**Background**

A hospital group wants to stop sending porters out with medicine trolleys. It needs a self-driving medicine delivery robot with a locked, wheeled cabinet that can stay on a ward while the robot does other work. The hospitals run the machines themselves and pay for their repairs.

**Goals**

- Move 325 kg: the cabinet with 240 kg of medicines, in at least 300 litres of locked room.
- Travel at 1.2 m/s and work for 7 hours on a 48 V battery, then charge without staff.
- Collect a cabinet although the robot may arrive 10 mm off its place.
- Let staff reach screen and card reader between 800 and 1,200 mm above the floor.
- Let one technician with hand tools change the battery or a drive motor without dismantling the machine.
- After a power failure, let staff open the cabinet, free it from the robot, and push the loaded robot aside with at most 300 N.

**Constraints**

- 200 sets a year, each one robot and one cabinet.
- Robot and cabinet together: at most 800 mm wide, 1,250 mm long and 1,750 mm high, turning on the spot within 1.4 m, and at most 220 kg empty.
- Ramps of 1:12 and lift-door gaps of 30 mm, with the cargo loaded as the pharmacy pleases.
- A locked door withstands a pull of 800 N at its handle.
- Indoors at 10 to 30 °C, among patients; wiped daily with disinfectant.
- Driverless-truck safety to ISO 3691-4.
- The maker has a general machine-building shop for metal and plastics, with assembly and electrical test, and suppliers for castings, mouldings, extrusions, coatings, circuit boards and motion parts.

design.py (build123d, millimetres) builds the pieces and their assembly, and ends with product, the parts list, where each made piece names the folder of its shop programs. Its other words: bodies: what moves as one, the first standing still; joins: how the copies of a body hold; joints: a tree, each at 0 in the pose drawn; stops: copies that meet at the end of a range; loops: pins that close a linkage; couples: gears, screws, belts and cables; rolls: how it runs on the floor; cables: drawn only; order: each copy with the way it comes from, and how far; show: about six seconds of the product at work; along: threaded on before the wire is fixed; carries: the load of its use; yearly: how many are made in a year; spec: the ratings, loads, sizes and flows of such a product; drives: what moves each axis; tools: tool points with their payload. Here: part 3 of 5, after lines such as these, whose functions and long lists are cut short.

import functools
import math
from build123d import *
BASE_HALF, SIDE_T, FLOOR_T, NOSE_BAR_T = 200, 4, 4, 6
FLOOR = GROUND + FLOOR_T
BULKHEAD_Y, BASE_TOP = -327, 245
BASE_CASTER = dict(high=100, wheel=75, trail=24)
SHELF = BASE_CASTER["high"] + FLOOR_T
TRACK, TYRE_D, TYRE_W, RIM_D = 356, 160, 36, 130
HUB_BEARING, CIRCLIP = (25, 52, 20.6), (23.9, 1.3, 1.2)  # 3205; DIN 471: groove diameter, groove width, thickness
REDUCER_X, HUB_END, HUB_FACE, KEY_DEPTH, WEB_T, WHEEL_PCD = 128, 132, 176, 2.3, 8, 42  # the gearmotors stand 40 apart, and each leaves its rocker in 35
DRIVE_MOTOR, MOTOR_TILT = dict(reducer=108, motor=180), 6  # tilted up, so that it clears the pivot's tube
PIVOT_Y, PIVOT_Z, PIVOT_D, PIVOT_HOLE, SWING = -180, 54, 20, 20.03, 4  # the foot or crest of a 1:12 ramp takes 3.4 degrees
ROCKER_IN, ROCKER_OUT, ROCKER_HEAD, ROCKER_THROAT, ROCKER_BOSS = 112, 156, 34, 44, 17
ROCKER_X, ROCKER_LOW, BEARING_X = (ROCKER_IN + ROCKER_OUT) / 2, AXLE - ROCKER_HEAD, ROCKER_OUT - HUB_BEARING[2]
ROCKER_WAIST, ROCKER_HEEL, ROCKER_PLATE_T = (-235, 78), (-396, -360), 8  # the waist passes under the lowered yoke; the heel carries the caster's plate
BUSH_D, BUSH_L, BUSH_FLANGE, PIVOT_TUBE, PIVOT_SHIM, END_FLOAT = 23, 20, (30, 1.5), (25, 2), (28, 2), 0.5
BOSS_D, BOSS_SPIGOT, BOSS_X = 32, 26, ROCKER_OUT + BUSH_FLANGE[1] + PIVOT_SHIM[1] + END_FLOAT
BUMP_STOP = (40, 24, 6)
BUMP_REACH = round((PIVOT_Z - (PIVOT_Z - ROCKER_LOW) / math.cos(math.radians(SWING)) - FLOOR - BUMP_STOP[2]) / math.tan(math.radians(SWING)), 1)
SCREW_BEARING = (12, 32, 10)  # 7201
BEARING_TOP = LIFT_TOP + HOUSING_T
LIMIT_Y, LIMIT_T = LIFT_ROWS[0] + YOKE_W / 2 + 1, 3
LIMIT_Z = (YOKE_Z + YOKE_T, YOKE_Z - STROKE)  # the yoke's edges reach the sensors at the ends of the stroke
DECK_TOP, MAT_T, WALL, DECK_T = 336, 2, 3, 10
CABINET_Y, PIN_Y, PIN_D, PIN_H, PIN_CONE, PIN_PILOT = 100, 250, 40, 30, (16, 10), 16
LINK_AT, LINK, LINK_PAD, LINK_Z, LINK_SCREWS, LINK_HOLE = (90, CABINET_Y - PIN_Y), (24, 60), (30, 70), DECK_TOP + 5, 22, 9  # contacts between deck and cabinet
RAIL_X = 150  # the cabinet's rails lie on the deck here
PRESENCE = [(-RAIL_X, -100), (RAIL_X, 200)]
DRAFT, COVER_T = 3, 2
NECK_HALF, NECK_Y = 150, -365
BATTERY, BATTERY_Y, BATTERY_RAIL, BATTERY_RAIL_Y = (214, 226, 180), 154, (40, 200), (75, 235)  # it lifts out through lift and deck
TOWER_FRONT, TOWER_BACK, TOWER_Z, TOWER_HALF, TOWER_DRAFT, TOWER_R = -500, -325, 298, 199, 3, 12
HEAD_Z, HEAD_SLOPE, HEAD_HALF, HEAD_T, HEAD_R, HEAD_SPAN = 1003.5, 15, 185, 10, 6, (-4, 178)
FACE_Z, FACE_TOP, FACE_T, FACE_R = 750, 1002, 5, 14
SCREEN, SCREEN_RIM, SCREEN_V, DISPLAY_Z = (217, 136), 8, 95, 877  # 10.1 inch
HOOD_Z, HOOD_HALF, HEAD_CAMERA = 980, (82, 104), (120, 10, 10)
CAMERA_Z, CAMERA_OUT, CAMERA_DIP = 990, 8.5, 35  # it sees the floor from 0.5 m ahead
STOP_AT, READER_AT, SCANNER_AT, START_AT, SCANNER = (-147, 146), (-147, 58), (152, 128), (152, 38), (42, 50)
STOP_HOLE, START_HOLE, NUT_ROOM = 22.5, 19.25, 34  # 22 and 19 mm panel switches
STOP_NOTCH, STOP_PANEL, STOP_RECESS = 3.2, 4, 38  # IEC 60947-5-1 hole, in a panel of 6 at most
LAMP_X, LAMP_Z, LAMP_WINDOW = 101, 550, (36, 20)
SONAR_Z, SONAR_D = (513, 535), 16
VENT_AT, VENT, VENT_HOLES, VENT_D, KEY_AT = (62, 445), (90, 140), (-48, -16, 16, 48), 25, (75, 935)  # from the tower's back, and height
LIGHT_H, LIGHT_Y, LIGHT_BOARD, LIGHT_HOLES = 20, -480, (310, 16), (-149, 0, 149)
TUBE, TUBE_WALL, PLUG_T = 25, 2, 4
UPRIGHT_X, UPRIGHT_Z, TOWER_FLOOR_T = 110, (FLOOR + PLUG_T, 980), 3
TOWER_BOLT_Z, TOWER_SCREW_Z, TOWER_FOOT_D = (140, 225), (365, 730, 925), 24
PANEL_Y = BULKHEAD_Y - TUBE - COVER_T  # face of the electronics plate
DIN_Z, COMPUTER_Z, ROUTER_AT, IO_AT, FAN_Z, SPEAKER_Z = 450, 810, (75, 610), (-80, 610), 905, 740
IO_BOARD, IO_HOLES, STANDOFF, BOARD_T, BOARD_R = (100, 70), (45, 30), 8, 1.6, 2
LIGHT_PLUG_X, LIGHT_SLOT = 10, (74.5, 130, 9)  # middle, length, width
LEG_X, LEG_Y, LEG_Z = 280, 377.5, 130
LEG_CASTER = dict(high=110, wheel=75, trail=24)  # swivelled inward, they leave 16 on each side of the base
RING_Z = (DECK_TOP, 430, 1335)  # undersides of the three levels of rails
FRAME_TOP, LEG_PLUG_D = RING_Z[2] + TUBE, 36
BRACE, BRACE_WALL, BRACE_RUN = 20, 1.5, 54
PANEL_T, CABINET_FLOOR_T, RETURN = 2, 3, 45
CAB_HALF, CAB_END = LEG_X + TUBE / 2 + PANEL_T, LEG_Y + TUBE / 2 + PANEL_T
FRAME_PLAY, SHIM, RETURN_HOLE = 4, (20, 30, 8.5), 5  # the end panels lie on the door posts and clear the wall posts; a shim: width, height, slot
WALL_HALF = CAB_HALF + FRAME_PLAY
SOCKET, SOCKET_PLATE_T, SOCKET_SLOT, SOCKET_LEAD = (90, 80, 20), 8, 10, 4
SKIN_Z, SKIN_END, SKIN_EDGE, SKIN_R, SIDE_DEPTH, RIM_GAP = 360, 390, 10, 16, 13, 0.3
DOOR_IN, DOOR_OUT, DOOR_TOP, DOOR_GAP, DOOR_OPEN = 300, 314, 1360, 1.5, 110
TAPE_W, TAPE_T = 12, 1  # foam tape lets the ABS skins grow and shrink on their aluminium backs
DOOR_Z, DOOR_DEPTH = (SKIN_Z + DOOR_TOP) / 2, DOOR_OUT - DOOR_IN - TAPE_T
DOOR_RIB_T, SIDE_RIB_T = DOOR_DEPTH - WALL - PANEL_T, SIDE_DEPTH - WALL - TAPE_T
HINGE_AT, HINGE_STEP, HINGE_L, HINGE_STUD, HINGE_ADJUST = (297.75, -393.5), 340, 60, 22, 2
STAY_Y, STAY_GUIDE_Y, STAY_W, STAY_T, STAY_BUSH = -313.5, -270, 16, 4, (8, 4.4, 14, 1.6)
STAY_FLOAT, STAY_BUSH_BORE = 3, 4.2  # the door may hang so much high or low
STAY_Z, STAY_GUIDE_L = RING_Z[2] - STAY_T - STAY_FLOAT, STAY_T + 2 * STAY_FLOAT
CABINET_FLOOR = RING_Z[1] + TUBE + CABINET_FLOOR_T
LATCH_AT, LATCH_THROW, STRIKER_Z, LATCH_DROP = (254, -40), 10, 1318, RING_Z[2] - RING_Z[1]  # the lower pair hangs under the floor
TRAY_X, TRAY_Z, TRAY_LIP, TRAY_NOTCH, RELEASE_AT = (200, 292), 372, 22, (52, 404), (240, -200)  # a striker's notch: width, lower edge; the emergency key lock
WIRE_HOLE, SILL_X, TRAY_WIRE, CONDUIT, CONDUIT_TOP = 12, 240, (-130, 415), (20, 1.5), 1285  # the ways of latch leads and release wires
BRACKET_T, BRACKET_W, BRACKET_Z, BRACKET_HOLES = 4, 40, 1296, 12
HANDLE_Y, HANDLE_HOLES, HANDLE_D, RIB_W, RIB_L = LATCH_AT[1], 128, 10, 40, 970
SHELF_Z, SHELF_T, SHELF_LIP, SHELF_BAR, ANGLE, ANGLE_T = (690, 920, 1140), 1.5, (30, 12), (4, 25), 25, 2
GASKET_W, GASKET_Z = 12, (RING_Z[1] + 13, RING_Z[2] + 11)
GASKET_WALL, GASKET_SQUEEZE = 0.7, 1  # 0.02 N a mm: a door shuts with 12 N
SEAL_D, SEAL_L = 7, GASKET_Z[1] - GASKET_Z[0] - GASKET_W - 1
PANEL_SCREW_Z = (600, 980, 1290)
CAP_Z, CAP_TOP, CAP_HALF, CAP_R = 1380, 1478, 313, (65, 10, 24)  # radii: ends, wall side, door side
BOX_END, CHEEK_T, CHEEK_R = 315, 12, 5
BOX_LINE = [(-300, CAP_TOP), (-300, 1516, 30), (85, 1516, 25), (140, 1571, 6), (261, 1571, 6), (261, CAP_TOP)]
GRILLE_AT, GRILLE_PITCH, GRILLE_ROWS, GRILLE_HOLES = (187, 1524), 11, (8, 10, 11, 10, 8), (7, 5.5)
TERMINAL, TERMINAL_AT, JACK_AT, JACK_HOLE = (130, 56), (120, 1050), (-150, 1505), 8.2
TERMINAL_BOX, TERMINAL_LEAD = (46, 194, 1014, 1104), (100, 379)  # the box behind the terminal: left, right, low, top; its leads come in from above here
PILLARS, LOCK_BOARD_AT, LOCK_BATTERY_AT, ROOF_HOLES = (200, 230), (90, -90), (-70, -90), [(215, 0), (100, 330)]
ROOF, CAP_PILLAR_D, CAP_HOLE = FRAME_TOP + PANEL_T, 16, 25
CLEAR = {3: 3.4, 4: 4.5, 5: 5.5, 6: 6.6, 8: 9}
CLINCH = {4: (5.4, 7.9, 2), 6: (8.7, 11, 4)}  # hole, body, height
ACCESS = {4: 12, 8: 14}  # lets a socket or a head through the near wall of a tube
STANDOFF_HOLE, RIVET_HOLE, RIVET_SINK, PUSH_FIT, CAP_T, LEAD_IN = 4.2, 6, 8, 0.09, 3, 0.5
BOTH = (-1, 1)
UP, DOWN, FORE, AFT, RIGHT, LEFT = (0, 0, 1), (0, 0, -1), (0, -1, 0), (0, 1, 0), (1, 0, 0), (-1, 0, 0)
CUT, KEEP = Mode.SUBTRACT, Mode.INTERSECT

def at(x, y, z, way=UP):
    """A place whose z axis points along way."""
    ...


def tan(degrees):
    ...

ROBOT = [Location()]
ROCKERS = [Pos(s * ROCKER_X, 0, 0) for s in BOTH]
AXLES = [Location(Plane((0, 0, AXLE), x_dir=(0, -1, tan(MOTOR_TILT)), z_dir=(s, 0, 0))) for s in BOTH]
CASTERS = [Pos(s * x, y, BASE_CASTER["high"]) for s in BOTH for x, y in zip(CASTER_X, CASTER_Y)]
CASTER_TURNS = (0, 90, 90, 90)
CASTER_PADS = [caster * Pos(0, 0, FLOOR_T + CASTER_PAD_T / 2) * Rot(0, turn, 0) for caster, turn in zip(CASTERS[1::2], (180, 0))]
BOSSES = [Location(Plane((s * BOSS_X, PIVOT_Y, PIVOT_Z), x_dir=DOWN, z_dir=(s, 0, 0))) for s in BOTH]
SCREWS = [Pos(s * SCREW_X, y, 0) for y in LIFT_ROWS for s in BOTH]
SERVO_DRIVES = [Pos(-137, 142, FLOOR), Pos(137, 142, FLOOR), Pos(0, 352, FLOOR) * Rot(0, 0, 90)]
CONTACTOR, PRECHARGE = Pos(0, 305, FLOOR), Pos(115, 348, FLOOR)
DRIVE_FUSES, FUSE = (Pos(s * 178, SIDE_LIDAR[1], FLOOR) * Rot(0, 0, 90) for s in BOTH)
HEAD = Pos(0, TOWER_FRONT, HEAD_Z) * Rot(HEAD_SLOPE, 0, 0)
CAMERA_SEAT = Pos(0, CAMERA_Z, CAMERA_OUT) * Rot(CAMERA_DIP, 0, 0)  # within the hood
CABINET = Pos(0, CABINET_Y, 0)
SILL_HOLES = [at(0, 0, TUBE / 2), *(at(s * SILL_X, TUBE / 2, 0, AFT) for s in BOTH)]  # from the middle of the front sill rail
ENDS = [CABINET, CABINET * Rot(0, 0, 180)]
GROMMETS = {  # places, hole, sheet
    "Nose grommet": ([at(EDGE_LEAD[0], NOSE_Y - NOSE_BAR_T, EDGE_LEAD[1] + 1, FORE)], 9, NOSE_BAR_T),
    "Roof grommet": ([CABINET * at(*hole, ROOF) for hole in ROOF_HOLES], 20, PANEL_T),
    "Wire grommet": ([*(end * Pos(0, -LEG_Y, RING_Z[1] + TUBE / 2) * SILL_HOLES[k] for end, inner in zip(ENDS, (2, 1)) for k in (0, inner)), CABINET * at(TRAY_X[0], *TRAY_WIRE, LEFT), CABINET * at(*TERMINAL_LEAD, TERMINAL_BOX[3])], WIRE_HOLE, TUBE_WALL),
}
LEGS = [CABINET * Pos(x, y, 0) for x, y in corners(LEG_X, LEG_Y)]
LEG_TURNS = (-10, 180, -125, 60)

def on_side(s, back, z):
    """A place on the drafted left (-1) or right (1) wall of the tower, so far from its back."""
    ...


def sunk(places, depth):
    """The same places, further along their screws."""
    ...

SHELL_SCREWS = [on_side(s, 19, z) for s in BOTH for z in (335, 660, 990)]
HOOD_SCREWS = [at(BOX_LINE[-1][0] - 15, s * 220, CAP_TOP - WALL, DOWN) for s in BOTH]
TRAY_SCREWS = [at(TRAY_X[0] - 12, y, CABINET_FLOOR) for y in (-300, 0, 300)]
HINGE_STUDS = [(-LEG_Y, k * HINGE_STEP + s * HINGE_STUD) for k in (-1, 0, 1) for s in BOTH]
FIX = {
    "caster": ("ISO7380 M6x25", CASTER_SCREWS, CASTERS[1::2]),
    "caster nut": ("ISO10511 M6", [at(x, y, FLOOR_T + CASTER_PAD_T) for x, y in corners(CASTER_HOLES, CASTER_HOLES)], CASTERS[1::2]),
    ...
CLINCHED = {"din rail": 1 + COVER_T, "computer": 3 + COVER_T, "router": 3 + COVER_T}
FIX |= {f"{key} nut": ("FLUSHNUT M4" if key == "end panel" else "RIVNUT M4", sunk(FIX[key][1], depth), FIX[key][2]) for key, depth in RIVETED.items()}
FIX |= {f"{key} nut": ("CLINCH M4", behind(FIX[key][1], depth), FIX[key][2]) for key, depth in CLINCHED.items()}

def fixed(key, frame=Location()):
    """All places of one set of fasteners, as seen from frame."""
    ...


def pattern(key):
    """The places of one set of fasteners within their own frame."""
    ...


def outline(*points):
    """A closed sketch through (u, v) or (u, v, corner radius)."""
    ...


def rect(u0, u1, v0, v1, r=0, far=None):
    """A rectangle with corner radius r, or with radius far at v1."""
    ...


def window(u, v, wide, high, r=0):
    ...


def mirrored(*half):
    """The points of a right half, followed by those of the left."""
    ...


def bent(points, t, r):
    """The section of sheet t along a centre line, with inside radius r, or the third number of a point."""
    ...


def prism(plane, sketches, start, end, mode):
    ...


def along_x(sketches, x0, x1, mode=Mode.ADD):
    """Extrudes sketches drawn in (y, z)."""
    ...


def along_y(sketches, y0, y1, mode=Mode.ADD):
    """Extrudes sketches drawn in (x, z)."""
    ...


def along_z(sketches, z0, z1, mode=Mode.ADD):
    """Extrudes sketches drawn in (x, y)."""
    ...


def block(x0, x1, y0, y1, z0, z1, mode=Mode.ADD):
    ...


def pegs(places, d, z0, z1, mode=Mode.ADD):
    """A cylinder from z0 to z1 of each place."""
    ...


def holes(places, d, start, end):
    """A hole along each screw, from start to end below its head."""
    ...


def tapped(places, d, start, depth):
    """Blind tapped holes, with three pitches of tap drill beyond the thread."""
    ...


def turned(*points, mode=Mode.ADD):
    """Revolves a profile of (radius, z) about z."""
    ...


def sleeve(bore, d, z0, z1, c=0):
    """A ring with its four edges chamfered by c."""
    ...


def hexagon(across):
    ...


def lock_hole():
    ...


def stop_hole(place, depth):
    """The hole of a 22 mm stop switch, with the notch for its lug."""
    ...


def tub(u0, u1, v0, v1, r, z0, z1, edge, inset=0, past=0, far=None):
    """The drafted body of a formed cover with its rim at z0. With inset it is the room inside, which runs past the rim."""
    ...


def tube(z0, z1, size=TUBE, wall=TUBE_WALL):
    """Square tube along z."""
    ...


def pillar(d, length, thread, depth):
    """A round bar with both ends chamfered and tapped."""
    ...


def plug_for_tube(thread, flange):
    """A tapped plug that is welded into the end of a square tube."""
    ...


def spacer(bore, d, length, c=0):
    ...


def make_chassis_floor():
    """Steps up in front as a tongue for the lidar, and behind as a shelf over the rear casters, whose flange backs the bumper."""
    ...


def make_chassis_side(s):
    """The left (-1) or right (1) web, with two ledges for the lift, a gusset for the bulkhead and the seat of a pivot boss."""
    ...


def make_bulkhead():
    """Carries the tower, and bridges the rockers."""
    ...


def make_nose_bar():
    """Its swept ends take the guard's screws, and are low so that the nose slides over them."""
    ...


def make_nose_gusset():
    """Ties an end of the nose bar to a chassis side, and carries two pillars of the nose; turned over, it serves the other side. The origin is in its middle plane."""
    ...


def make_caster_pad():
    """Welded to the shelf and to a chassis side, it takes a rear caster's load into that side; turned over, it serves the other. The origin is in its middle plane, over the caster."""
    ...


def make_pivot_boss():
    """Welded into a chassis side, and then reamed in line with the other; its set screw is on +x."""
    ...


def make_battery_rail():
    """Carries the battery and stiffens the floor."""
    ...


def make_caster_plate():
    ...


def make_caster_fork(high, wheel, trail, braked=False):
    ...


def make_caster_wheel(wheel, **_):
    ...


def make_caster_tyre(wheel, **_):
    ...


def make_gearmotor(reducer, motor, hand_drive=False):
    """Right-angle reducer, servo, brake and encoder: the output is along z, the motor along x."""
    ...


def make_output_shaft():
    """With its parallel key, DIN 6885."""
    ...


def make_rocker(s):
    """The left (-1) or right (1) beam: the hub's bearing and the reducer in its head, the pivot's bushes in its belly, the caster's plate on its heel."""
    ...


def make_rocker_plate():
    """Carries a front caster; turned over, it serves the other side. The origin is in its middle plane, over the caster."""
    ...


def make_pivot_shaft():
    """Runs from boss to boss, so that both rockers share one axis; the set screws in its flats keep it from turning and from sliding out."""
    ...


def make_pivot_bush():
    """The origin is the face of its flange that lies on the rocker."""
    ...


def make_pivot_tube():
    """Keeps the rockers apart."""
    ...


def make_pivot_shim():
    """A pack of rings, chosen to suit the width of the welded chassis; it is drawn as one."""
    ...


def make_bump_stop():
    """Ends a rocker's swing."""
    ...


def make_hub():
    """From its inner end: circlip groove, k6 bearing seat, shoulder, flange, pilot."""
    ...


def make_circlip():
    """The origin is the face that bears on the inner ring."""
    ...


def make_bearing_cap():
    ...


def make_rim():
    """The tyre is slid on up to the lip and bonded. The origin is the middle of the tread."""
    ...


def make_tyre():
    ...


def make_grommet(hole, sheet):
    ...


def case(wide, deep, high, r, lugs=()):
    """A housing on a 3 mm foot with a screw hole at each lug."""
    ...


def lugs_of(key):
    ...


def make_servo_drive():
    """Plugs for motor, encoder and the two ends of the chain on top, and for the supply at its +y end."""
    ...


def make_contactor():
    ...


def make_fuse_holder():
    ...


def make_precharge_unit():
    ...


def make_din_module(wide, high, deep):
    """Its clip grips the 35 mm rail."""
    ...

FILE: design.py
def make_tower_foot():
    """Holds the upright's end to the chassis floor."""
    return plug_for_tube(8, TOWER_FOOT_D)


def make_tower_rung():
    with BuildPart() as part:
        tube(TUBE / 2 - UPRIGHT_X, UPRIGHT_X - TUBE / 2)
        holes([at(0, -TUBE / 2, place.position.X, FORE) for place in pattern("tower floor")], RIVET_HOLE, 0, TUBE_WALL)
    return part.part


def tower_half(y, inset=0):
    return TOWER_HALF - inset - (TOWER_BACK - y) * tan(TOWER_DRAFT)


def make_tower_floor():
    """Carries the light strip, and is notched for the uprights and looms."""
    front, back, notch, z1 = TOWER_FRONT + WALL + 1, BULKHEAD_Y - 1, NECK_Y + 2, TOWER_Z + TOWER_FLOOR_T
    inner, outer = UPRIGHT_X - TUBE / 2 - 4, NECK_HALF + 2
    with BuildPart() as part:
        along_z(outline(*mirrored((tower_half(front, WALL + 1), front, TOWER_R - WALL), (tower_half(back, WALL + 1), back, 3), (outer, back), (outer, notch, 4), (inner, notch, 4), (inner, back))), TOWER_Z, z1)
        along_z([window(s * LIGHT_SLOT[0], LIGHT_Y, *LIGHT_SLOT[1:], 4) for s in BOTH], TOWER_Z, z1, CUT)
        holes(fixed("tower floor") + fixed("diffuser"), CLEAR[4], 0, TOWER_FLOOR_T)
        pegs(fixed("light standoff"), STANDOFF_HOLE, 0, TOWER_FLOOR_T, CUT)
    return part.part


def make_light_diffuser():
    """Follows the tower's lower edge round both corners."""
    front, end, wide = TOWER_FRONT + WALL, -420, 28
    x = tower_half(front, WALL)
    with BuildPart() as part:
        along_z(outline(*mirrored((x, front, 14), (x + 2, end, 5), (x - wide, end, 5), (x - wide, front + wide, 10))), TOWER_Z - LIGHT_H, TOWER_Z)
        tapped(fixed("diffuser"), 4, TOWER_FLOOR_T, 11)
    return part.part


def make_tower_back():
    """Its flanges follow the shell's draft."""
    y, lip, top = TOWER_BACK - COVER_T / 2, TOWER_BACK - 32, HEAD_Z + 40
    half = TOWER_HALF - WALL - 6
    inset = WALL + COVER_T / 2
    with BuildPart() as part:
        along_z(bent(mirrored((tower_half(lip, inset), lip), (tower_half(y, inset), y)), COVER_T, 2), TOWER_Z + 5, HEAD_Z + 15)
        along_y(rect(-half, half, BASE_TOP + 2, top - 1, 6), TOWER_BACK - COVER_T, TOWER_BACK)
        along_y([window(x, FAN_Z, 6, 2 * math.sqrt(38 ** 2 - x * x), 3) for x in range(-30, 31, 10)] + [window(x, SPEAKER_Z, 5, 40, 2.5) for x in range(-36, 37, 12)], BULKHEAD_Y, TOWER_BACK, CUT)
        holes(fixed("tower back") + fixed("fan"), CLEAR[4], 0, COVER_T)
        holes(fixed("tower speaker"), CLEAR[3], 0, COVER_T)
        holes(SHELL_SCREWS, CLINCH[4][0], WALL - 1, WALL + COVER_T + 1)
    return part.part


def make_electronics_plate():
    with BuildPart() as part:
        along_y(rect(-150, 150, TOWER_SCREW_Z[0] - 15, TOWER_SCREW_Z[-1] + 15, 8), PANEL_Y, PANEL_Y + COVER_T)
        along_y([window(0, z, 130, 48, 12) for z in (700, FAN_Z)], PANEL_Y, PANEL_Y + COVER_T, CUT)
        holes(fixed("electronics plate"), CLEAR[4], 0, COVER_T)
        holes([place for key in CLINCHED for place in fixed(key)], CLINCH[4][0], 0, 6)
        pegs(fixed("io standoff"), STANDOFF_HOLE, 0, COVER_T, CUT)
    return part.part


def tower_body(inset=0, past=0):
    """Formed from the back forward, which leaves its sides 3 degrees of draft."""
    front, rear, low = TOWER_FRONT + inset, TOWER_BACK + past, TOWER_Z - 30 + inset
    with BuildPart() as body:
        along_z(outline(*mirrored((tower_half(front, inset), front), (tower_half(rear, inset), rear))), low - 20, HEAD_Z + 100)
        split(bisect_by=Plane(HEAD).offset(-inset), keep=Keep.BOTTOM)
        split(bisect_by=Plane((0, TOWER_BACK, low), z_dir=(0, tan(TOWER_DRAFT), 1)))
        fillet([edge for edge in body.edges() if edge.center().Y < TOWER_BACK - 1], TOWER_R - inset)
    return body.part


def front_windows():
    """Face display, head camera and the two lamps, in (x, z)."""
    return [window(0, DISPLAY_Z, SCREEN[0] + 2 * SCREEN_RIM + 2, SCREEN[1] + 2 * SCREEN_RIM + 2, 4), window(0, CAMERA_Z + 1, HEAD_CAMERA[0] + 4, HEAD_CAMERA[1] + 2, 4),
            *(window(s * LAMP_X, LAMP_Z, *LAMP_WINDOW, 6) for s in BOTH)]


def top_windows():
    """Touchscreen and code scanner, on the slope."""
    half = SCREEN[0] / 2 + SCREEN_RIM + 1
    return [rect(-half, half, SCREEN_V - SCREEN[1] / 2 - SCREEN_RIM - 1, HEAD_SPAN[1] + 20, 4), window(*SCANNER_AT, SCANNER[0] + 8, SCANNER[1] + 8, 4)]


def make_tower_shell():
    with BuildPart() as part:
        add(tower_body())
        add(tower_body(WALL, 1), mode=CUT)
        split(bisect_by=Plane.XY.offset(TOWER_Z))
        along_y(front_windows(), TOWER_FRONT, TOWER_FRONT + WALL + 2, CUT)
        holes([at(0, TOWER_FRONT, z, FORE) for z in SONAR_Z], SONAR_D + 1, 0, WALL)
        prism(Plane(HEAD), top_windows(), -WALL - 1, 1, CUT)
        holes([HEAD * Pos(*spot, 0) for spot in (STOP_AT, READER_AT, START_AT)], NUT_ROOM, -1, WALL + 1)
        holes(SHELL_SCREWS, CLEAR[4], -1, WALL + 1)
        holes([on_side(s, VENT_AT[0], VENT_AT[1] + z) for s in BOTH for z in VENT_HOLES], VENT_D, -1, WALL + 1)
        prism(Plane(on_side(-1, *KEY_AT)), lock_hole(), -WALL - 1, 1, CUT)
        holes([on_side(1, *KEY_AT)], START_HOLE, -1, WALL + 1)
    return part.part


def make_side_vent():
    with BuildPart() as part:
        along_z(window(0, 0, *VENT, 10), 0, COVER_T)
        along_z([window(0, z, 60, 4, 2) for z in range(-50, 51, 10)], 0, COVER_T, CUT)
    return part.part


def make_head_top():
    """The black console; its origin is the front edge of the shell's slope."""
    with BuildPart() as part:
        along_z(rect(-HEAD_HALF, HEAD_HALF, *HEAD_SPAN, 10, 22), 0, HEAD_T)
        fillet(part.faces().sort_by(Axis.Z)[-1].edges(), HEAD_R)
        along_z([window(0, SCREEN_V, SCREEN[0] + 1, SCREEN[1] + 1, 3), window(*SCANNER_AT, SCANNER[0] + 1, SCANNER[1] + 1, 3)], 0, HEAD_T, CUT)
        stop_hole(at(*STOP_AT, HEAD_T), HEAD_T)
        holes([at(*STOP_AT, HEAD_T)], STOP_RECESS, STOP_PANEL, HEAD_T)
        holes([at(*spot, HEAD_T) for spot in (READER_AT, START_AT)], START_HOLE, 0, HEAD_T)
    return part.part


def hood_outline(inset=0):
    return outline(*mirrored((HOOD_HALF[0] - inset * 0.4, HOOD_Z + inset, 8), (HOOD_HALF[1] - inset * 2.4, FACE_TOP - inset)))


def make_face_window():
    """The black face, notched for the camera hood."""
    half = HEAD_HALF - 1
    with BuildPart() as part:
        along_y(outline(*mirrored((half, FACE_Z, FACE_R), (half, FACE_TOP, 2), (HOOD_HALF[1] + 0.7, FACE_TOP), (HOOD_HALF[0] + 0.2, HOOD_Z - 0.5, 8))), TOWER_FRONT - FACE_T, TOWER_FRONT)
        along_y(window(0, DISPLAY_Z, SCREEN[0] + 1, SCREEN[1] + 1, 3), TOWER_FRONT - FACE_T, TOWER_FRONT, CUT)
    return part.part


def make_camera_hood():
    """Drawn in (x, height); it stands out from the shell along z, and its pocket aims the camera at the floor."""
    with BuildPart() as part:
        along_z(hood_outline(), 0, 12)
        along_z(hood_outline(3), 4, 12, CUT)
        prism(Plane(CAMERA_SEAT), window(0, 0, HEAD_CAMERA[0] + 0.5, HEAD_CAMERA[1] + 0.5, 3), -HEAD_CAMERA[2], 10, CUT)
    return part.part


# Cabinet frame

def make_cabinet_post(door):
    """Leg and corner post in one; +x is the outer side."""
    with BuildPart() as part:
        tube(LEG_Z + PLUG_T, FRAME_TOP)
        holes([at(TUBE / 2, 0, z, RIGHT) for z in PANEL_SCREW_Z], RIVET_HOLE, 0, TUBE_WALL)
        holes([at(0, TUBE / 2, place.position.Z, AFT) for place in pattern("shelf rail")[:3]], RIVET_HOLE, 0, TUBE)
        if door:
            with Locations(*(at(TUBE / 2, 0, z, RIGHT) for z in PANEL_SCREW_Z)):
                CounterSinkHole(RIVET_HOLE / 2, RIVET_SINK / 2, TUBE_WALL, 90)
            spots = [at(-TUBE / 2, 0, DOOR_Z + place.position.Z, LEFT) for place in pattern("hinge post")]
            holes(spots, ACCESS[4], 0, TUBE_WALL)
            holes(spots, CLEAR[4], 0, TUBE)
    return part.part


def make_cross_rail():
    """Its two holes for rivet nuts also vent it for welding."""
    with BuildPart() as part:
        tube(TUBE / 2 - LEG_X, LEG_X - TUBE / 2)
        holes([at(0, TUBE / 2, place.position.X, AFT) for place in pattern("roof")], RIVET_HOLE, 0, TUBE_WALL)
    return part.part


def make_sill_rail():
    """The cross rail under an end of the floor: the wires run in it from the conduit to the lock tray."""
    with BuildPart() as part:
        tube(TUBE / 2 - LEG_X, LEG_X - TUBE / 2)
        holes([at(0, 0, 0, RIGHT).inverse() * place for place in SILL_HOLES], WIRE_HOLE, 0, TUBE_WALL)
    return part.part


def make_long_rail(latches=False):
    """Its holes for rivet nuts also vent it for welding."""
    with BuildPart() as part:
        tube(TUBE / 2 - LEG_Y, LEG_Y - TUBE / 2)
        holes([at(0, TUBE / 2, y, AFT) for _, y in lugs_of("cabinet floor")[:2]], RIVET_HOLE, 0, TUBE_WALL)
        if latches:
            holes([at(-TUBE / 2, 0, place.position.Y, LEFT) for place in fixed("latch", CABINET)[:4]], RIVET_HOLE, 0, TUBE_WALL)
            holes([at(0, -TUBE / 2, s * STAY_GUIDE_Y, FORE) for s in BOTH], RIVET_HOLE, 0, TUBE_WALL)
    return part.part


def make_brace():
    half = BRACE_RUN / 2 ** 0.5
    with BuildPart() as part:
        tube(-half - BRACE, half + BRACE, BRACE, BRACE_WALL)
        along_y(outline((-BRACE, -half + BRACE), (BRACE, -half - BRACE), (BRACE, half + BRACE), (-BRACE, half - BRACE)), -BRACE, BRACE, KEEP)
        holes([at(0, BRACE / 2, 0, AFT)], CLEAR[3], 0, BRACE_WALL)
    return part.part


def make_leg_plug():
    """Takes the caster's M12 stem."""
    return plug_for_tube(12, LEG_PLUG_D)


def make_socket_plate():
    """The pin's cone passes through it."""
    with BuildPart() as part:
        along_z(window(0, 0, 2 * RAIL_X - TUBE, SOCKET[1] + 10), -SOCKET_PLATE_T, 0)
        holes([at(x, y, 0) for x, y in lugs_of("socket")], CLEAR[5], 0, SOCKET_PLATE_T)
        along_z(socket_mouth(SOCKET_SLOT, 3), -SOCKET_PLATE_T, 0, CUT)
        holes([at(LINK_AT[0], s * LINK_SCREWS, 0) for s in BOTH], CLEAR[3], 0, SOCKET_PLATE_T)
        holes([at(LINK_AT[0], 0, 0)], LINK_HOLE, 0, SOCKET_PLATE_T)
    return part.part


def socket_mouth(slot, play=1):
    return window(0, 0, PIN_D + play, PIN_D + play + slot, (PIN_D + play) / 2)


def make_socket(slot):
    """Round, or slotted along the cabinet; the funnel and the pin's cone together take 20 of docking error, and the straight faces overlap by 15."""
    wide, deep, high = SOCKET
    with BuildPart() as part:
        along_z(window(0, 0, wide, deep, 8), 0, high)
        along_z(socket_mouth(slot), 0, high, CUT)
        chamfer(part.faces().sort_by(Axis.Z)[0].inner_wires()[0].edges(), SOCKET_LEAD)
        holes([at(x, y, high) for x, y in lugs_of("socket")], 5, 0, high)
    return part.part


# Cabinet body

def make_end_panel(terminal=False):
    """Front, or rear with the card terminal's window; its returns wrap the posts, so that no screw shows. The origin is midway between them."""
    half, y = (CAB_HALF + WALL_HALF) / 2, PANEL_T / 2 - CAB_END
    heights = [*PANEL_SCREW_Z, *(DOOR_Z + place.position.Z for place in pattern("hinge post"))]
    with BuildPart() as part:
        along_z(bent(mirrored((half - PANEL_T / 2, RETURN - CAB_END), (half - PANEL_T / 2, y)), PANEL_T, 2), RING_Z[1], CAP_Z - 1)
        holes([at(s * half, -LEG_Y, z, (s, 0, 0)) for s in BOTH for z in heights], RETURN_HOLE, 0, PANEL_T)
        if terminal:
            along_y(window(-TERMINAL_AT[0] - FRAME_PLAY / 2, TERMINAL_AT[1], TERMINAL[0] + 1, TERMINAL[1] + 1, 3), -CAB_END, PANEL_T - CAB_END, CUT)
    return part.part


def make_terminal_box():
    """Welded to the rear end panel behind the card terminal, so that prying it out opens no way to the medicines; it clears the shelf rails."""
    t, (x0, x1, z0, z1), relief = PANEL_T / 2, TERMINAL_BOX, 2.5 * PANEL_T
    rim, deep = CAB_END - PANEL_T, LEG_Y - TUBE / 2 + 1 + t
    with BuildPart() as part:
        along_z(bent([(x0 + t, rim), (x0 + t, deep), (x1 - t, deep), (x1 - t, rim)], PANEL_T, 2), z0 + relief, z1 - relief)
        along_x(bent([(rim, z0 + t), (deep, z0 + t), (deep, z1 - t), (rim, z1 - t)], PANEL_T, 2), x0 + relief, x1 - relief)
        holes([at(*TERMINAL_LEAD, z1)], WIRE_HOLE, 0, PANEL_T)
    return part.part


def make_panel_shim():
    """Packs the gap between a wall post and an end panel's return, round a rivet nut's head; it is cut from 1 to 8 mm sheet, to suit the welded frame."""
    wide, high, slot = SHIM
    with BuildPart() as part:
        along_z(window(0, 0, wide, high, 2), 0, FRAME_PLAY)
        along_z(rect(-slot / 2, slot / 2, -high, slot / 2, 0, slot / 2), 0, FRAME_PLAY, CUT)
    return part.part


def make_conduit():
    """Takes the wires down an end panel, behind the shelves. The origin is the middle of its back."""
    size, wall = CONDUIT
    with BuildPart() as part:
        along_z(window(0, size / 2, size, size, 1), RING_Z[1] + TUBE + 2, CONDUIT_TOP)
        along_z(window(0, size / 2, size - 2 * wall, size - 2 * wall), RING_Z[1], CONDUIT_TOP, CUT)
    return part.part


def make_cabinet_floor():
    """Slides in between the posts; its edges, like the roof's, get a bead of sealant. Nothing but screw heads stands on it."""
    half, end = LEG_X + TUBE / 2 - 0.5, LEG_Y - TUBE / 2 - 1.5
    with BuildPart() as part:
        along_z(rect(-half - FRAME_PLAY, half, -end, end, 4), RING_Z[1] + TUBE, CABINET_FLOOR)
        holes(pattern("cabinet floor") + TRAY_SCREWS, CLEAR[4], 0, CABINET_FLOOR_T)
    return part.part


def make_lock_tray():
    """Shuts the lower latches, the release lock and their wires in under the floor; it is screwed on from inside the locked room."""
    t, (back, front), end, relief = PANEL_T / 2, TRAY_X, LEG_Y - TUBE / 2 - 1, 2.5 * PANEL_T
    top, low = RING_Z[1] + TUBE - t, TRAY_Z + t
    with BuildPart() as part:
        along_y(bent([(back - TRAY_LIP, top), (back + t, top), (back + t, low), (front - t, low), (front - t, RING_Z[1] - 1)], PANEL_T, 2), relief - end, end - relief)
        along_x(bent(mirrored((end - t, RING_Z[1]), (end - t, low)), PANEL_T, 2), back + relief, front - relief)
        along_x([window(s * LATCH_AT[1], RING_Z[1], TRAY_NOTCH[0], 2 * (RING_Z[1] - TRAY_NOTCH[1]), 3) for s in BOTH], front - PANEL_T, front, CUT)
        along_z(Pos(*RELEASE_AT) * lock_hole(), TRAY_Z, TRAY_Z + PANEL_T, CUT)
        holes([at(back, *TRAY_WIRE, LEFT)], WIRE_HOLE, 0, PANEL_T)
        holes(TRAY_SCREWS, CLINCH[4][0], CABINET_FLOOR_T, CABINET_FLOOR_T + PANEL_T)
    return part.part

def make_roof():
    """Its upturned sides close the gap under the cap."""
    x, z, y = CAB_HALF - PANEL_T * 1.5 - 0.5, FRAME_TOP + PANEL_T / 2, CAB_END - PANEL_T - 2
    with BuildPart() as part:
        along_y(bent([(x, CAP_Z + 2), (x, z), (-x - FRAME_PLAY, z), (-x - FRAME_PLAY, CAP_Z + 2)], PANEL_T, 2), -y, y)
        holes(fixed("roof", CABINET), CLEAR[4], 0, PANEL_T)
        holes(pattern("cap pillar"), CLEAR[5], 0, PANEL_T)
        holes(pattern("lock battery"), CLINCH[4][0], 3, 3 + PANEL_T)
        pegs(pattern("lock standoff"), STANDOFF_HOLE, 0, PANEL_T, CUT)
        holes([at(*hole, ROOF) for hole in ROOF_HOLES], GROMMETS["Roof grommet"][1], 0, PANEL_T)
    return part.part


def make_shelf_rail():
    """Angle, its corner on the post and under the shelf: y runs down the post, z under the shelf."""
    half = LEG_X + TUBE / 2 - 2
    with BuildPart() as part:
        along_x(outline((0, 0), (ANGLE, 0), (ANGLE, ANGLE_T), (ANGLE_T, ANGLE_T), (ANGLE_T, ANGLE), (0, ANGLE)), -half, half)
        holes([at(s * LEG_X, 15, ANGLE_T) for s in BOTH], CLEAR[4], 0, ANGLE_T)
    return part.part


def make_shelf():
    """Its upturned lips carry it from rail to rail and keep the load on; they fall away at the ends."""
    x, y, (high, low) = LEG_X + 4, LEG_Y - TUBE / 2 - 1, SHELF_LIP
    with BuildPart() as part:
        along_y(bent(mirrored((x, high), (x, SHELF_T / 2)), SHELF_T, 2), -y, y)
        along_x(outline(*mirrored((y, -1), (y, low, 4), (y - 80, high))), -x - 1, x + 1, KEEP)
    return part.part


def make_shelf_bar():
    """Stitch welded on edge under the shelf's middle, from lip to lip."""
    thick, high = SHELF_BAR
    with BuildPart() as part:
        block(-LEG_X - 1, LEG_X + 1, -thick / 2, thick / 2, -high, 0)
    return part.part


def make_side_wall():
    with BuildPart() as part:
        along_x(rect(-SKIN_END, SKIN_END, SKIN_Z, CAP_Z - 1, SKIN_R), -WALL_HALF - PANEL_T, -WALL_HALF)
        holes(pattern("side wall"), CLEAR[4], 0, PANEL_T)
    return part.part


def side_body(inset=0, past=0):
    """Drawn in (along, height), standing out along z."""
    return tub(-SKIN_END, SKIN_END, SKIN_Z, CAP_Z - 1, SKIN_R, RIM_GAP, SIDE_DEPTH, SKIN_EDGE, inset, past)


def make_side_skin():
    with BuildPart() as part:
        add(side_body())
        add(side_body(WALL, 1), mode=CUT)
    return part.part


def door_body(inset=0, past=0):
    """Drawn in (y, height from the door's middle), standing out along z."""
    half = DOOR_TOP - DOOR_Z
    return tub(-SKIN_END, -DOOR_GAP, -half, half, SKIN_R, RIM_GAP, DOOR_DEPTH, SKIN_EDGE, inset, past)


def make_door_skin():
    with BuildPart() as part:
        add(door_body())
        add(door_body(WALL, 1), mode=CUT)
        holes([at(HANDLE_Y, s * HANDLE_HOLES / 2, DOOR_DEPTH) for s in BOTH], HANDLE_D + 0.5, 0, WALL)
    return part.part


def make_door_panel():
    """Lies inside the skin's rim; its slots at the hinges set the gap between the doors. Turned over, it serves the other door."""
    half, gap = DOOR_TOP - DOOR_Z, WALL + 1
    with BuildPart() as part:
        along_x(rect(gap - SKIN_END, -DOOR_GAP - gap, gap - half, half - gap, SKIN_R - gap), DOOR_IN, DOOR_IN + PANEL_T)
        along_x([window(y, z, CLEAR[4] + 2 * HINGE_ADJUST, CLEAR[4], CLEAR[4] / 2) for y, z in HINGE_STUDS], DOOR_IN, DOOR_IN + PANEL_T, CUT)
        holes(pattern("handle"), CLEAR[4], 0, PANEL_T)
        holes([at(DOOR_IN, y + u, s * (z - DOOR_Z), LEFT) for y, z in ((LATCH_AT[1], BRACKET_Z), (LATCH_AT[1], BRACKET_Z - LATCH_DROP), (STAY_Y, BRACKET_Z)) for u in (-BRACKET_HOLES, BRACKET_HOLES) for s in BOTH], CLEAR[4], 0, PANEL_T)
    return part.part


def make_door_rib():
    """The handle's is steel, and carries the pull to both strikers; a second one, of aluminium, carries the stay's bracket."""
    with BuildPart() as part:
        Box(DOOR_RIB_T, RIB_W, RIB_L)
        holes([at(DOOR_RIB_T / 2, 0, s * HANDLE_HOLES / 2, RIGHT) for s in BOTH], CLEAR[4], 0, DOOR_RIB_T)
        holes([at(DOOR_RIB_T / 2, s * BRACKET_HOLES, z - DOOR_Z, RIGHT) for s in BOTH for z in (BRACKET_Z, BRACKET_Z - LATCH_DROP)], 4, 0, DOOR_RIB_T)
    return part.part


def make_side_rib():
    with BuildPart() as part:
        Box(SIDE_RIB_T, RIB_W, RIB_L)
    return part.part


def make_rib_tape():
    with BuildPart() as part:
        Box(TAPE_T, TAPE_W, RIB_L)
    return part.part


def make_hinge_leaf(door):
    """The frame's or the door's half, each with two M4 studs; the origin is the middle of the pin."""
    half, width = HINGE_L / 2, 28
    studs = [at(0, -LEG_Y - HINGE_AT[1], s * HINGE_STUD, RIGHT) for s in BOTH]
    with BuildPart() as part:
        if door:
            block(0.25, 2.25, 4.4, width, -half, half)
            block(0.25, 2.25, 2.5, width, -9.9, 9.9)
            sleeve(4.06, 8, -9.9, 9.9)
            pegs(studs, 4, 2.25, 10.25)
        else:
            block(-3.25, -0.25, 4.4, width, -half, half)
            for z0, z1 in ((-half, -10), (10, half)):
                block(-3.25, -0.25, 0, width, z0, z1)
                pegs(ROBOT, 8, z0, z1)
            pegs(ROBOT, 4, -half, half)
            pegs(studs, 4, -13.25, -3.25)
    return part.part


def make_handle():
    """A bow handle for 128 centres; its feet pass the skin and stand on the rib."""
    with BuildPart() as part:
        with BuildLine() as bow:
            FilletPolyline(*((0, y, z) for y, z in mirrored((HANDLE_HOLES / 2, 0), (HANDLE_HOLES / 2, 31))), radius=13)
        with BuildSketch(Plane((0, HANDLE_HOLES / 2, 0))):
            Circle(HANDLE_D / 2)
        sweep(path=bow.line)
        holes([at(0, s * HANDLE_HOLES / 2, 0, DOWN) for s in BOTH], 4, 0, 12)
    return part.part


def make_latch():
    """The motor's case, with ears for the rail."""
    face, middle = LEG_X - TUBE / 2 - LATCH_AT[0], RING_Z[2] + TUBE / 2
    with BuildPart() as part:
        block(-face, face, -14, 14, STRIKER_Z + 6, FRAME_TOP - 1)
        along_x(window(0, middle, 56, 14, 3), face - 2, face)
        pegs(ROBOT, 8.1, STRIKER_Z, STRIKER_Z + 20, CUT)
        pegs(ROBOT, 12.1, STRIKER_Z + 20, STRIKER_Z + 26 + LATCH_THROW, CUT)
        holes(pattern("latch"), CLEAR[4], 0, 2)
    return part.part


def make_latch_bolt():
    """Its bevel lets the closing door push it in."""
    with BuildPart() as part:
        pegs(ROBOT, 8, STRIKER_Z - 5, STRIKER_Z + 20)
        pegs(ROBOT, 12, STRIKER_Z + 20, STRIKER_Z + 26)
        along_y(outline((-3, STRIKER_Z - 5), (5, STRIKER_Z - 5), (5, STRIKER_Z + 3)), -5, 5, CUT)
    return part.part


def door_bracket(origin, top, tip):
    """An angle on a door's rib, drawn from x = origin; its flange has its upper face at top."""
    x, z = DOOR_IN - BRACKET_T / 2 - origin, top - BRACKET_T / 2
    along_y(bent([(x, BRACKET_Z - 12), (x, z), (tip, z)], BRACKET_T, BRACKET_T), -BRACKET_W / 2, BRACKET_W / 2)


def make_striker():
    """Its slots set the bolt's bite."""
    with BuildPart() as part:
        door_bracket(LATCH_AT[0], STRIKER_Z, -11)
        along_z(rect(-4.3, 6, -7, 7, 2), STRIKER_Z - BRACKET_T, STRIKER_Z, CUT)
        along_x([window(s * BRACKET_HOLES, BRACKET_Z, CLEAR[4], CLEAR[4] + 3, CLEAR[4] / 2) for s in BOTH], 0, DOOR_IN - LATCH_AT[0], CUT)
    return part.part


def make_door_stay():
    """The end of its slot stops the door. The origin is under its pivot."""
    x, y, turn = LEG_X - HINGE_AT[0], STAY_Y - HINGE_AT[1], math.radians(DOOR_OPEN)
    reach = math.hypot(x * math.cos(turn) + y * math.sin(turn) - x, y * math.cos(turn) - x * math.sin(turn) + HINGE_AT[1] - STAY_GUIDE_Y) + STAY_BUSH[0] / 2
    half = STAY_BUSH[0] / 2 + 0.15
    with BuildPart() as part:
        along_z(rect(-STAY_W / 2, STAY_W / 2, -STAY_W / 2, reach + 6, STAY_W / 2), 0, STAY_T)
        along_z(rect(-half, half, STAY_GUIDE_Y - STAY_Y - 10, reach, half), 0, STAY_T, CUT)
        holes([at(0, 0, STAY_T)], 4, 0, STAY_T)
    return part.part


def make_stay_bracket():
    top = STAY_Z - 0.2
    with BuildPart() as part:
        door_bracket(LEG_X, top, -10)
        holes([at(0, 0, top)], STAY_BUSH[0] + 0.3, 0, BRACKET_T)
        holes(pattern("stay bracket"), CLEAR[4], 0, BRACKET_T)
    return part.part


def make_stay_bush(length):
    """Short for the stay's pivot, long for its guide."""
    d, _, flange, thick = STAY_BUSH
    with BuildPart() as part:
        turned((STAY_BUSH_BORE / 2, 0), (flange / 2, 0), (flange / 2, thick), (d / 2, thick), (d / 2, thick + length), (STAY_BUSH_BORE / 2, thick + length))
    return part.part


def make_gasket(thick, length):
    """A hollow bulb on a self-adhesive foot, drawn at its free height."""
    d, axis = thick - 0.5, [at(0, 0, thick / 2 + 0.25, AFT)]
    with BuildPart() as part:
        along_z(window(0, 0, GASKET_W, length), 0, 1)
        pegs(axis, d, -length / 2, length / 2)
        pegs(axis, d - 2 * GASKET_WALL, -length / 2, length / 2, CUT)
    return part.part


def make_door_seal():
    """The other door's seal flattens its bulb by 1. The origin is where the doors' inner faces meet. It is drawn solid."""
    with BuildPart() as part:
        pegs([Pos(-SEAL_D / 2, 1 - SEAL_D / 2, 0)], SEAL_D, -SEAL_L / 2, SEAL_L / 2)
        block(-1.5, 0, -18, -SEAL_D / 2, -SEAL_L / 2, SEAL_L / 2)
        split(bisect_by=Plane.XZ.offset(-0.15))
    return part.part


def cap_body(inset=0, past=0):
    i = inset - past * tan(DRAFT)
    with BuildPart() as body:
        extrude(Plane.XY.offset(CAP_Z - past) * window(0, 0, 2 * (CAP_HALF - i), 2 * (CAB_END - i)), amount=CAP_TOP - CAP_Z - inset + past, dir=UP, taper=DRAFT)
        fillet(body.edges().filter_by(Axis.X).group_by(Axis.Z)[-1], CAP_R[0] - inset)
        for side, r in ((0, CAP_R[1]), (-1, CAP_R[2])):
            fillet([edge for edge in body.faces().sort_by(Axis.X)[side].edges() if edge.center().Z > CAP_Z + 1], r - inset)
    return body.part


def make_cap():
    with BuildPart() as part:
        add(cap_body())
        add(cap_body(WALL, 1), mode=CUT)
        holes(pattern("cap"), CLEAR[5], 0, WALL)
        holes(pattern("cheek") + pattern("hood"), CLEAR[4], 0, WALL)
        holes([at(GRILLE_AT[0], LOCK_BOARD_AT[1], CAP_TOP)], CAP_HOLE, 0, WALL)
    return part.part


def make_cap_pillar():
    return pillar(CAP_PILLAR_D, CAP_TOP - WALL - ROOF, 5, 12)


def grille():
    """The oval of holes in a cheek as (x, z, diameter), finer toward its ends."""
    return [(GRILLE_AT[0] + (u := (k - (count - 1) / 2) * GRILLE_PITCH), GRILLE_AT[1] + (row - 2) * GRILLE_PITCH, GRILLE_HOLES[abs(u) >= 30]) for row, count in enumerate(GRILLE_ROWS) for k in range(count)]


def make_cheek(s):
    """The front (-1) or rear (1) end of the top box."""
    with BuildPart() as part:
        along_y(outline(*BOX_LINE), -BOX_END, CHEEK_T - BOX_END)
        fillet([edge for edge in part.faces().sort_by(Axis.Y)[0].edges() if edge.center().Z > CAP_TOP + 1], CHEEK_R)
        for d in GRILLE_HOLES:
            holes([at(x, -BOX_END, z, FORE) for x, z, size in grille() if size == d], d, 0, CHEEK_T)
        tapped(pattern("cheek")[:3], 4, WALL, 11)
        if s < 0:
            tapped(pattern("cabinet speaker"), 3, 2, 7.5)
        else:
            mirror(about=Plane.XZ, mode=Mode.REPLACE)
    return part.part


def make_hood():
    """The dark top of the top box, with the charging socket over the doors."""
    h, end = PANEL_T / 2, BOX_END - CHEEK_T
    (x0, z0), (_, z1, r1), (x2, _, r2), (x3, z3, r3), (x4, _, r4), _ = BOX_LINE
    lean = h * tan(22.5)
    with BuildPart() as part:
        along_y(bent([(x0 + h, z0), (x0 + h, z1 - h, r1 - PANEL_T), (x2 + lean, z1 - h, r2), (x3 + lean, z3 - h, r3 - PANEL_T), (x4 - h, z3 - h, r4 - PANEL_T), (x4 - h, z0 + h), (x4 - 24, z0 + h)], PANEL_T, 2), -end, end)
        holes(HOOD_SCREWS, CLINCH[4][0], WALL, WALL + PANEL_T)
        holes([at(x4, *JACK_AT, RIGHT)], JACK_HOLE, 0, PANEL_T)
    return part.part


def make_card_terminal():
    with BuildPart() as part:
        along_z(window(0, 0, *TERMINAL, 3), -22, 0)
        along_z(window(0, 0, TERMINAL[0] + 12, TERMINAL[1] + 12, 6), 0, 3)
    return part.part


def make_lock_battery():
    with BuildPart() as part:
        case(65, 151, 52, 3, [(0, s * 84) for s in BOTH])
    return part.part


# Standard parts

HEADS = {"ISO4762": {5: (8.5, 5), 6: (10, 6), 8: (13, 8)}, "ISO7380": {3: (5.7, 1.65), 4: (7.6, 2.2), 5: (9.5, 2.75), 6: (10.5, 3.3), 8: (14, 4.4)}}
NUTS = {"ISO4035": {8: (13, 4, 0), 12: (18, 6, 0)}, "ISO10511": {3: (5.5, 2.4, 4), 4: (7, 3.2, 5), 6: (10, 5.2, 7), 8: (13, 6.8, 9.2)}}


@functools.cache
def make_fastener(name):
    kind, size = name.split()
    d, length = (int(v) for v in (size[1:] + "x0").split("x")[:2])
    with BuildPart() as part:
        if kind in HEADS:
            head, high = HEADS[kind][d]
            crown = [(head / 2, high * 0.9), (head * 0.45, high)] if kind == "ISO4762" else [(head / 2, high * 0.15), (head * 0.42, high * 0.55), (head * 0.23, high)]
            turned((0, -length), (d / 2, -length), (d / 2, 0), (head / 2, 0), *crown, (0, high))
            along_z(hexagon(d * (0.8 if kind == "ISO4762" else 0.6)), high * 0.4, high, CUT)
        elif kind == "ISO4026":
            pegs(ROBOT, d, -length, 0)
            along_z(hexagon(d / 2), -2, 0, CUT)
        elif kind == "STANDOFF":
            sleeve(d, STANDOFF_HOLE, 0, length)
        elif kind == "CLINCH":
            hole, body, high = CLINCH[d]
            turned((d / 2, -0.9), (hole / 2, -0.9), (hole / 2, 0), (body / 2, 0), (body / 2, high), (d / 2, high))
        elif kind == "RIVNUT":  # as set, without its small head and its bulge
            turned((d / 2, -8), (RIVET_HOLE / 2, -8), (RIVET_HOLE / 2, 0), (d / 2 + 0.3, 0), (d / 2 + 0.3, -TUBE_WALL), (d / 2, -TUBE_WALL))
        elif kind == "FLUSHNUT":  # as set, without its bulge
            sink = (RIVET_SINK - RIVET_HOLE) / 2
            turned((d / 2, -8), (RIVET_HOLE / 2, -8), (RIVET_HOLE / 2, -sink), (RIVET_SINK / 2, 0), (d / 2 + 0.3, 0), (d / 2 + 0.3, -TUBE_WALL), (d / 2, -TUBE_WALL))
        elif kind == "RN":
            along_z(window(0, 0, 19, 19, 3), 1.5, 8)
            pegs(ROBOT, 17, 0, 1.5)
            pegs(ROBOT, d, 0, 8, CUT)
        else:
            across, high, collar = NUTS[kind][d]
            along_z(hexagon(across), 0, high)
            if collar:
                pegs(ROBOT, 0.92 * across, high, collar)
            pegs(ROBOT, d, 0, 10, CUT)
    return part.part


def make_bearing_ring(size, middle, outer):
    bore, d, wide = size
    return spacer(middle + 0.5, d, wide, 0.3) if outer else spacer(bore, middle, wide, 0.3)


def on_axles(x, turn=0):
    return [axle * Pos(0, 0, x) * Rot(0, 0, turn) for axle in AXLES]


def wheels_of(forks, high, wheel, trail):
    return [fork * Pos(trail, 0, wheel / 2 - high) * Rot(90, 0, 0) for fork in forks]


BASE_FORKS = [caster * Rot(0, 0, turn) for caster, turn in zip(CASTERS, CASTER_TURNS)]
LEG_FORKS = [leg * Pos(0, 0, LEG_Z) * Rot(0, 0, turn) for leg, turn in zip(LEGS, LEG_TURNS)]
BASE_WHEELS, LEG_WHEELS = wheels_of(BASE_FORKS, **BASE_CASTER), wheels_of(LEG_FORKS, **LEG_CASTER)
SCREW_BEARINGS = [screw * Pos(0, 0, BEARING_TOP - k * SCREW_BEARING[2]) for screw in SCREWS for k in (2, 1)]
PIVOT_BUSHES = [at(s * x, PIVOT_Y, PIVOT_Z, (s * way, 0, 0)) for s in BOTH for x, way in ((ROCKER_IN, -1), (ROCKER_OUT, 1))]
BUMP_STOPS = [rocker * Pos(0, PIVOT_Y + s * (BUMP_REACH - BUMP_STOP[1] / 2), FLOOR) for rocker in ROCKERS for s in BOTH]
SENSORS = [at(0, LIMIT_Y, z, FORE) for z in LIMIT_Z] + [at(x, y, DECK_TOP - 0.5) for x, y in PRESENCE]
MODULES = {"Signal terminals": (-136, 24, 90, 80), "Safety controller": (-100, 45, 100, 110), "Speed monitor": (-66, 22, 100, 110), "Converter 12 V": (-36, 32, 125, 102), "Converter 24 V": (15, 40, 125, 110),
           "Reserve battery": (59, 40, 110, 90), "Terminal block": (105, 44, 70, 48), "Deck relay": (138, 18, 90, 70)}  # x, width, height, depth
IO_BOARDS = [at(IO_AT[0], PANEL_Y + COVER_T - STANDOFF, IO_AT[1], FORE), CABINET * Pos(*LOCK_BOARD_AT, FRAME_TOP + STANDOFF)]
LIGHT_BOARD_AT = at(0, LIGHT_Y, TOWER_Z + STANDOFF + BOARD_T, DOWN)
SPEAKERS = [at(0, BULKHEAD_Y, SPEAKER_Z, FORE), CABINET * at(GRILLE_AT[0], CHEEK_T - BOX_END, GRILLE_AT[1], AFT)]
CROSS_RAILS, SILL_RAILS = ([end * at(0, -LEG_Y, z + TUBE / 2, RIGHT) for z in levels for end in ENDS] for levels in (RING_Z[::2], RING_Z[1:2]))
LONG_RAILS = [CABINET * at(x, 0, RING_Z[level] + TUBE / 2, FORE) for x, level in ((-RAIL_X, 0), (RAIL_X, 0), (-LEG_X, 1), (0, 1), (-LEG_X, 2))]
BRACES = [end * Location(Plane((s * (LEG_X - TUBE / 2 - BRACE_RUN / 2), -LEG_Y, RING_Z[1] - BRACE_RUN / 2), x_dir=(-s, 0, -1), z_dir=(-s, 0, 1))) for end in ENDS for s in BOTH]
SIDE = CABINET * Location(Plane((-WALL_HALF - PANEL_T, 0, 0), x_dir=FORE, z_dir=LEFT))
SIDE_RIBS = [CABINET * Pos(-WALL_HALF - PANEL_T - TAPE_T - SIDE_RIB_T / 2, y, DOOR_Z) for y in (-220, 0, 220)]
DOOR_RIBS = [CABINET * Pos(DOOR_IN + PANEL_T + DOOR_RIB_T / 2, s * y, DOOR_Z) for s in (1, -1) for y in (HANDLE_Y, STAY_Y)]
RIB_TAPES = [rib * Pos((thick + TAPE_T) / 2, s * (RIB_W - TAPE_W) / 2, 0) for ribs, thick in ((SIDE_RIBS, SIDE_RIB_T), (DOOR_RIBS, DOOR_RIB_T)) for rib in ribs for s in BOTH]

if __name__ == "__main__":
    def each(piece, places):
        return [place * piece for place in places]

    def rail_module(name):
        x, *size = MODULES[name]
        return at(x, PANEL_Y, DIN_Z, FORE) * make_din_module(*size)

    def grommets(name):
        places, *size = GROMMETS[name]
        return each(make_grommet(*size), places)

    def fasteners(name):
        return each(make_fastener(name), [place for key in FIX if FIX[key][0] == name for place in fixed(key)])

    assembly = Compound(children=[
        make_chassis_floor(),  # Chassis floor-1
        make_chassis_side(-1),  # Left chassis side-1
        make_chassis_side(1),  # Right chassis side-1
        make_bulkhead(),  # Bulkhead-1
        make_nose_bar(),  # Nose bar-1
        *each(make_nose_gusset(), [Pos(0, 0, SHELF - FLOOR_T / 2) * Rot(0, turn, 0) for turn in (180, 0)]),  # Nose gusset
        *each(make_caster_pad(), CASTER_PADS),  # Caster pad
        *each(make_pivot_boss(), BOSSES),  # Pivot boss
        *each(make_battery_rail(), [at(0, y, FLOOR + BATTERY_RAIL[0] / 2, RIGHT) for y in BATTERY_RAIL_Y]),  # Battery rail
        *each(make_caster_plate(), CASTERS),  # Base caster plate
        *each(make_caster_fork(**BASE_CASTER), BASE_FORKS),  # Base caster fork
        *each(make_caster_wheel(**BASE_CASTER), BASE_WHEELS),  # Base caster wheel
        *each(make_caster_tyre(**BASE_CASTER), BASE_WHEELS),  # Base caster tyre
        make_rocker(-1),  # Left rocker-1
        make_rocker(1),  # Right rocker-1
        *each(make_rocker_plate(), [caster * Pos(0, 0, ROCKER_PLATE_T / 2) * Rot(0, turn, 0) for caster, turn in zip(CASTERS[0::2], (180, 0))]),  # Rocker plate
        *each(make_pivot_bush(), PIVOT_BUSHES),  # Pivot bush
        BOSSES[1] * Pos(0, 0, -BOSS_X) * make_pivot_shaft(),  # Pivot shaft-1
        at(0, PIVOT_Y, PIVOT_Z, RIGHT) * make_pivot_tube(),  # Pivot tube-1
        *each(make_pivot_shim(), sunk(BOSSES, PIVOT_SHIM[1])),  # Pivot shim
        *each(make_bump_stop(), BUMP_STOPS),  # Bump stop
        *each(make_gearmotor(**DRIVE_MOTOR), on_axles(REDUCER_X)),  # Drive gearmotor
        *each(make_output_shaft(), on_axles(REDUCER_X)),  # Drive output shaft
        *each(make_hub(), on_axles(HUB_END)),  # Hub
        *each(make_circlip(), on_axles(BEARING_X)),  # Circlip
        *each(make_bearing_ring(HUB_BEARING, 35, False), on_axles(BEARING_X)),  # Hub bearing inner ring
        *each(make_bearing_ring(HUB_BEARING, 35, True), on_axles(BEARING_X)),  # Hub bearing outer ring
        *each(make_bearing_cap(), on_axles(ROCKER_OUT)),  # Bearing cap
        *each(make_rim(), on_axles(TRACK / 2)),  # Rim
        *each(make_tyre(), on_axles(TRACK / 2)),  # Tyre
        *each(make_servo_drive(), SERVO_DRIVES),  # Servo drive
        CONTACTOR * make_contactor(),  # Contactor-1
        PRECHARGE * make_precharge_unit(),  # Precharge unit-1
        FUSE * make_fuse_holder(),  # Main fuse-1
        DRIVE_FUSES * make_fuse_holder(),  # Drive fuses-1
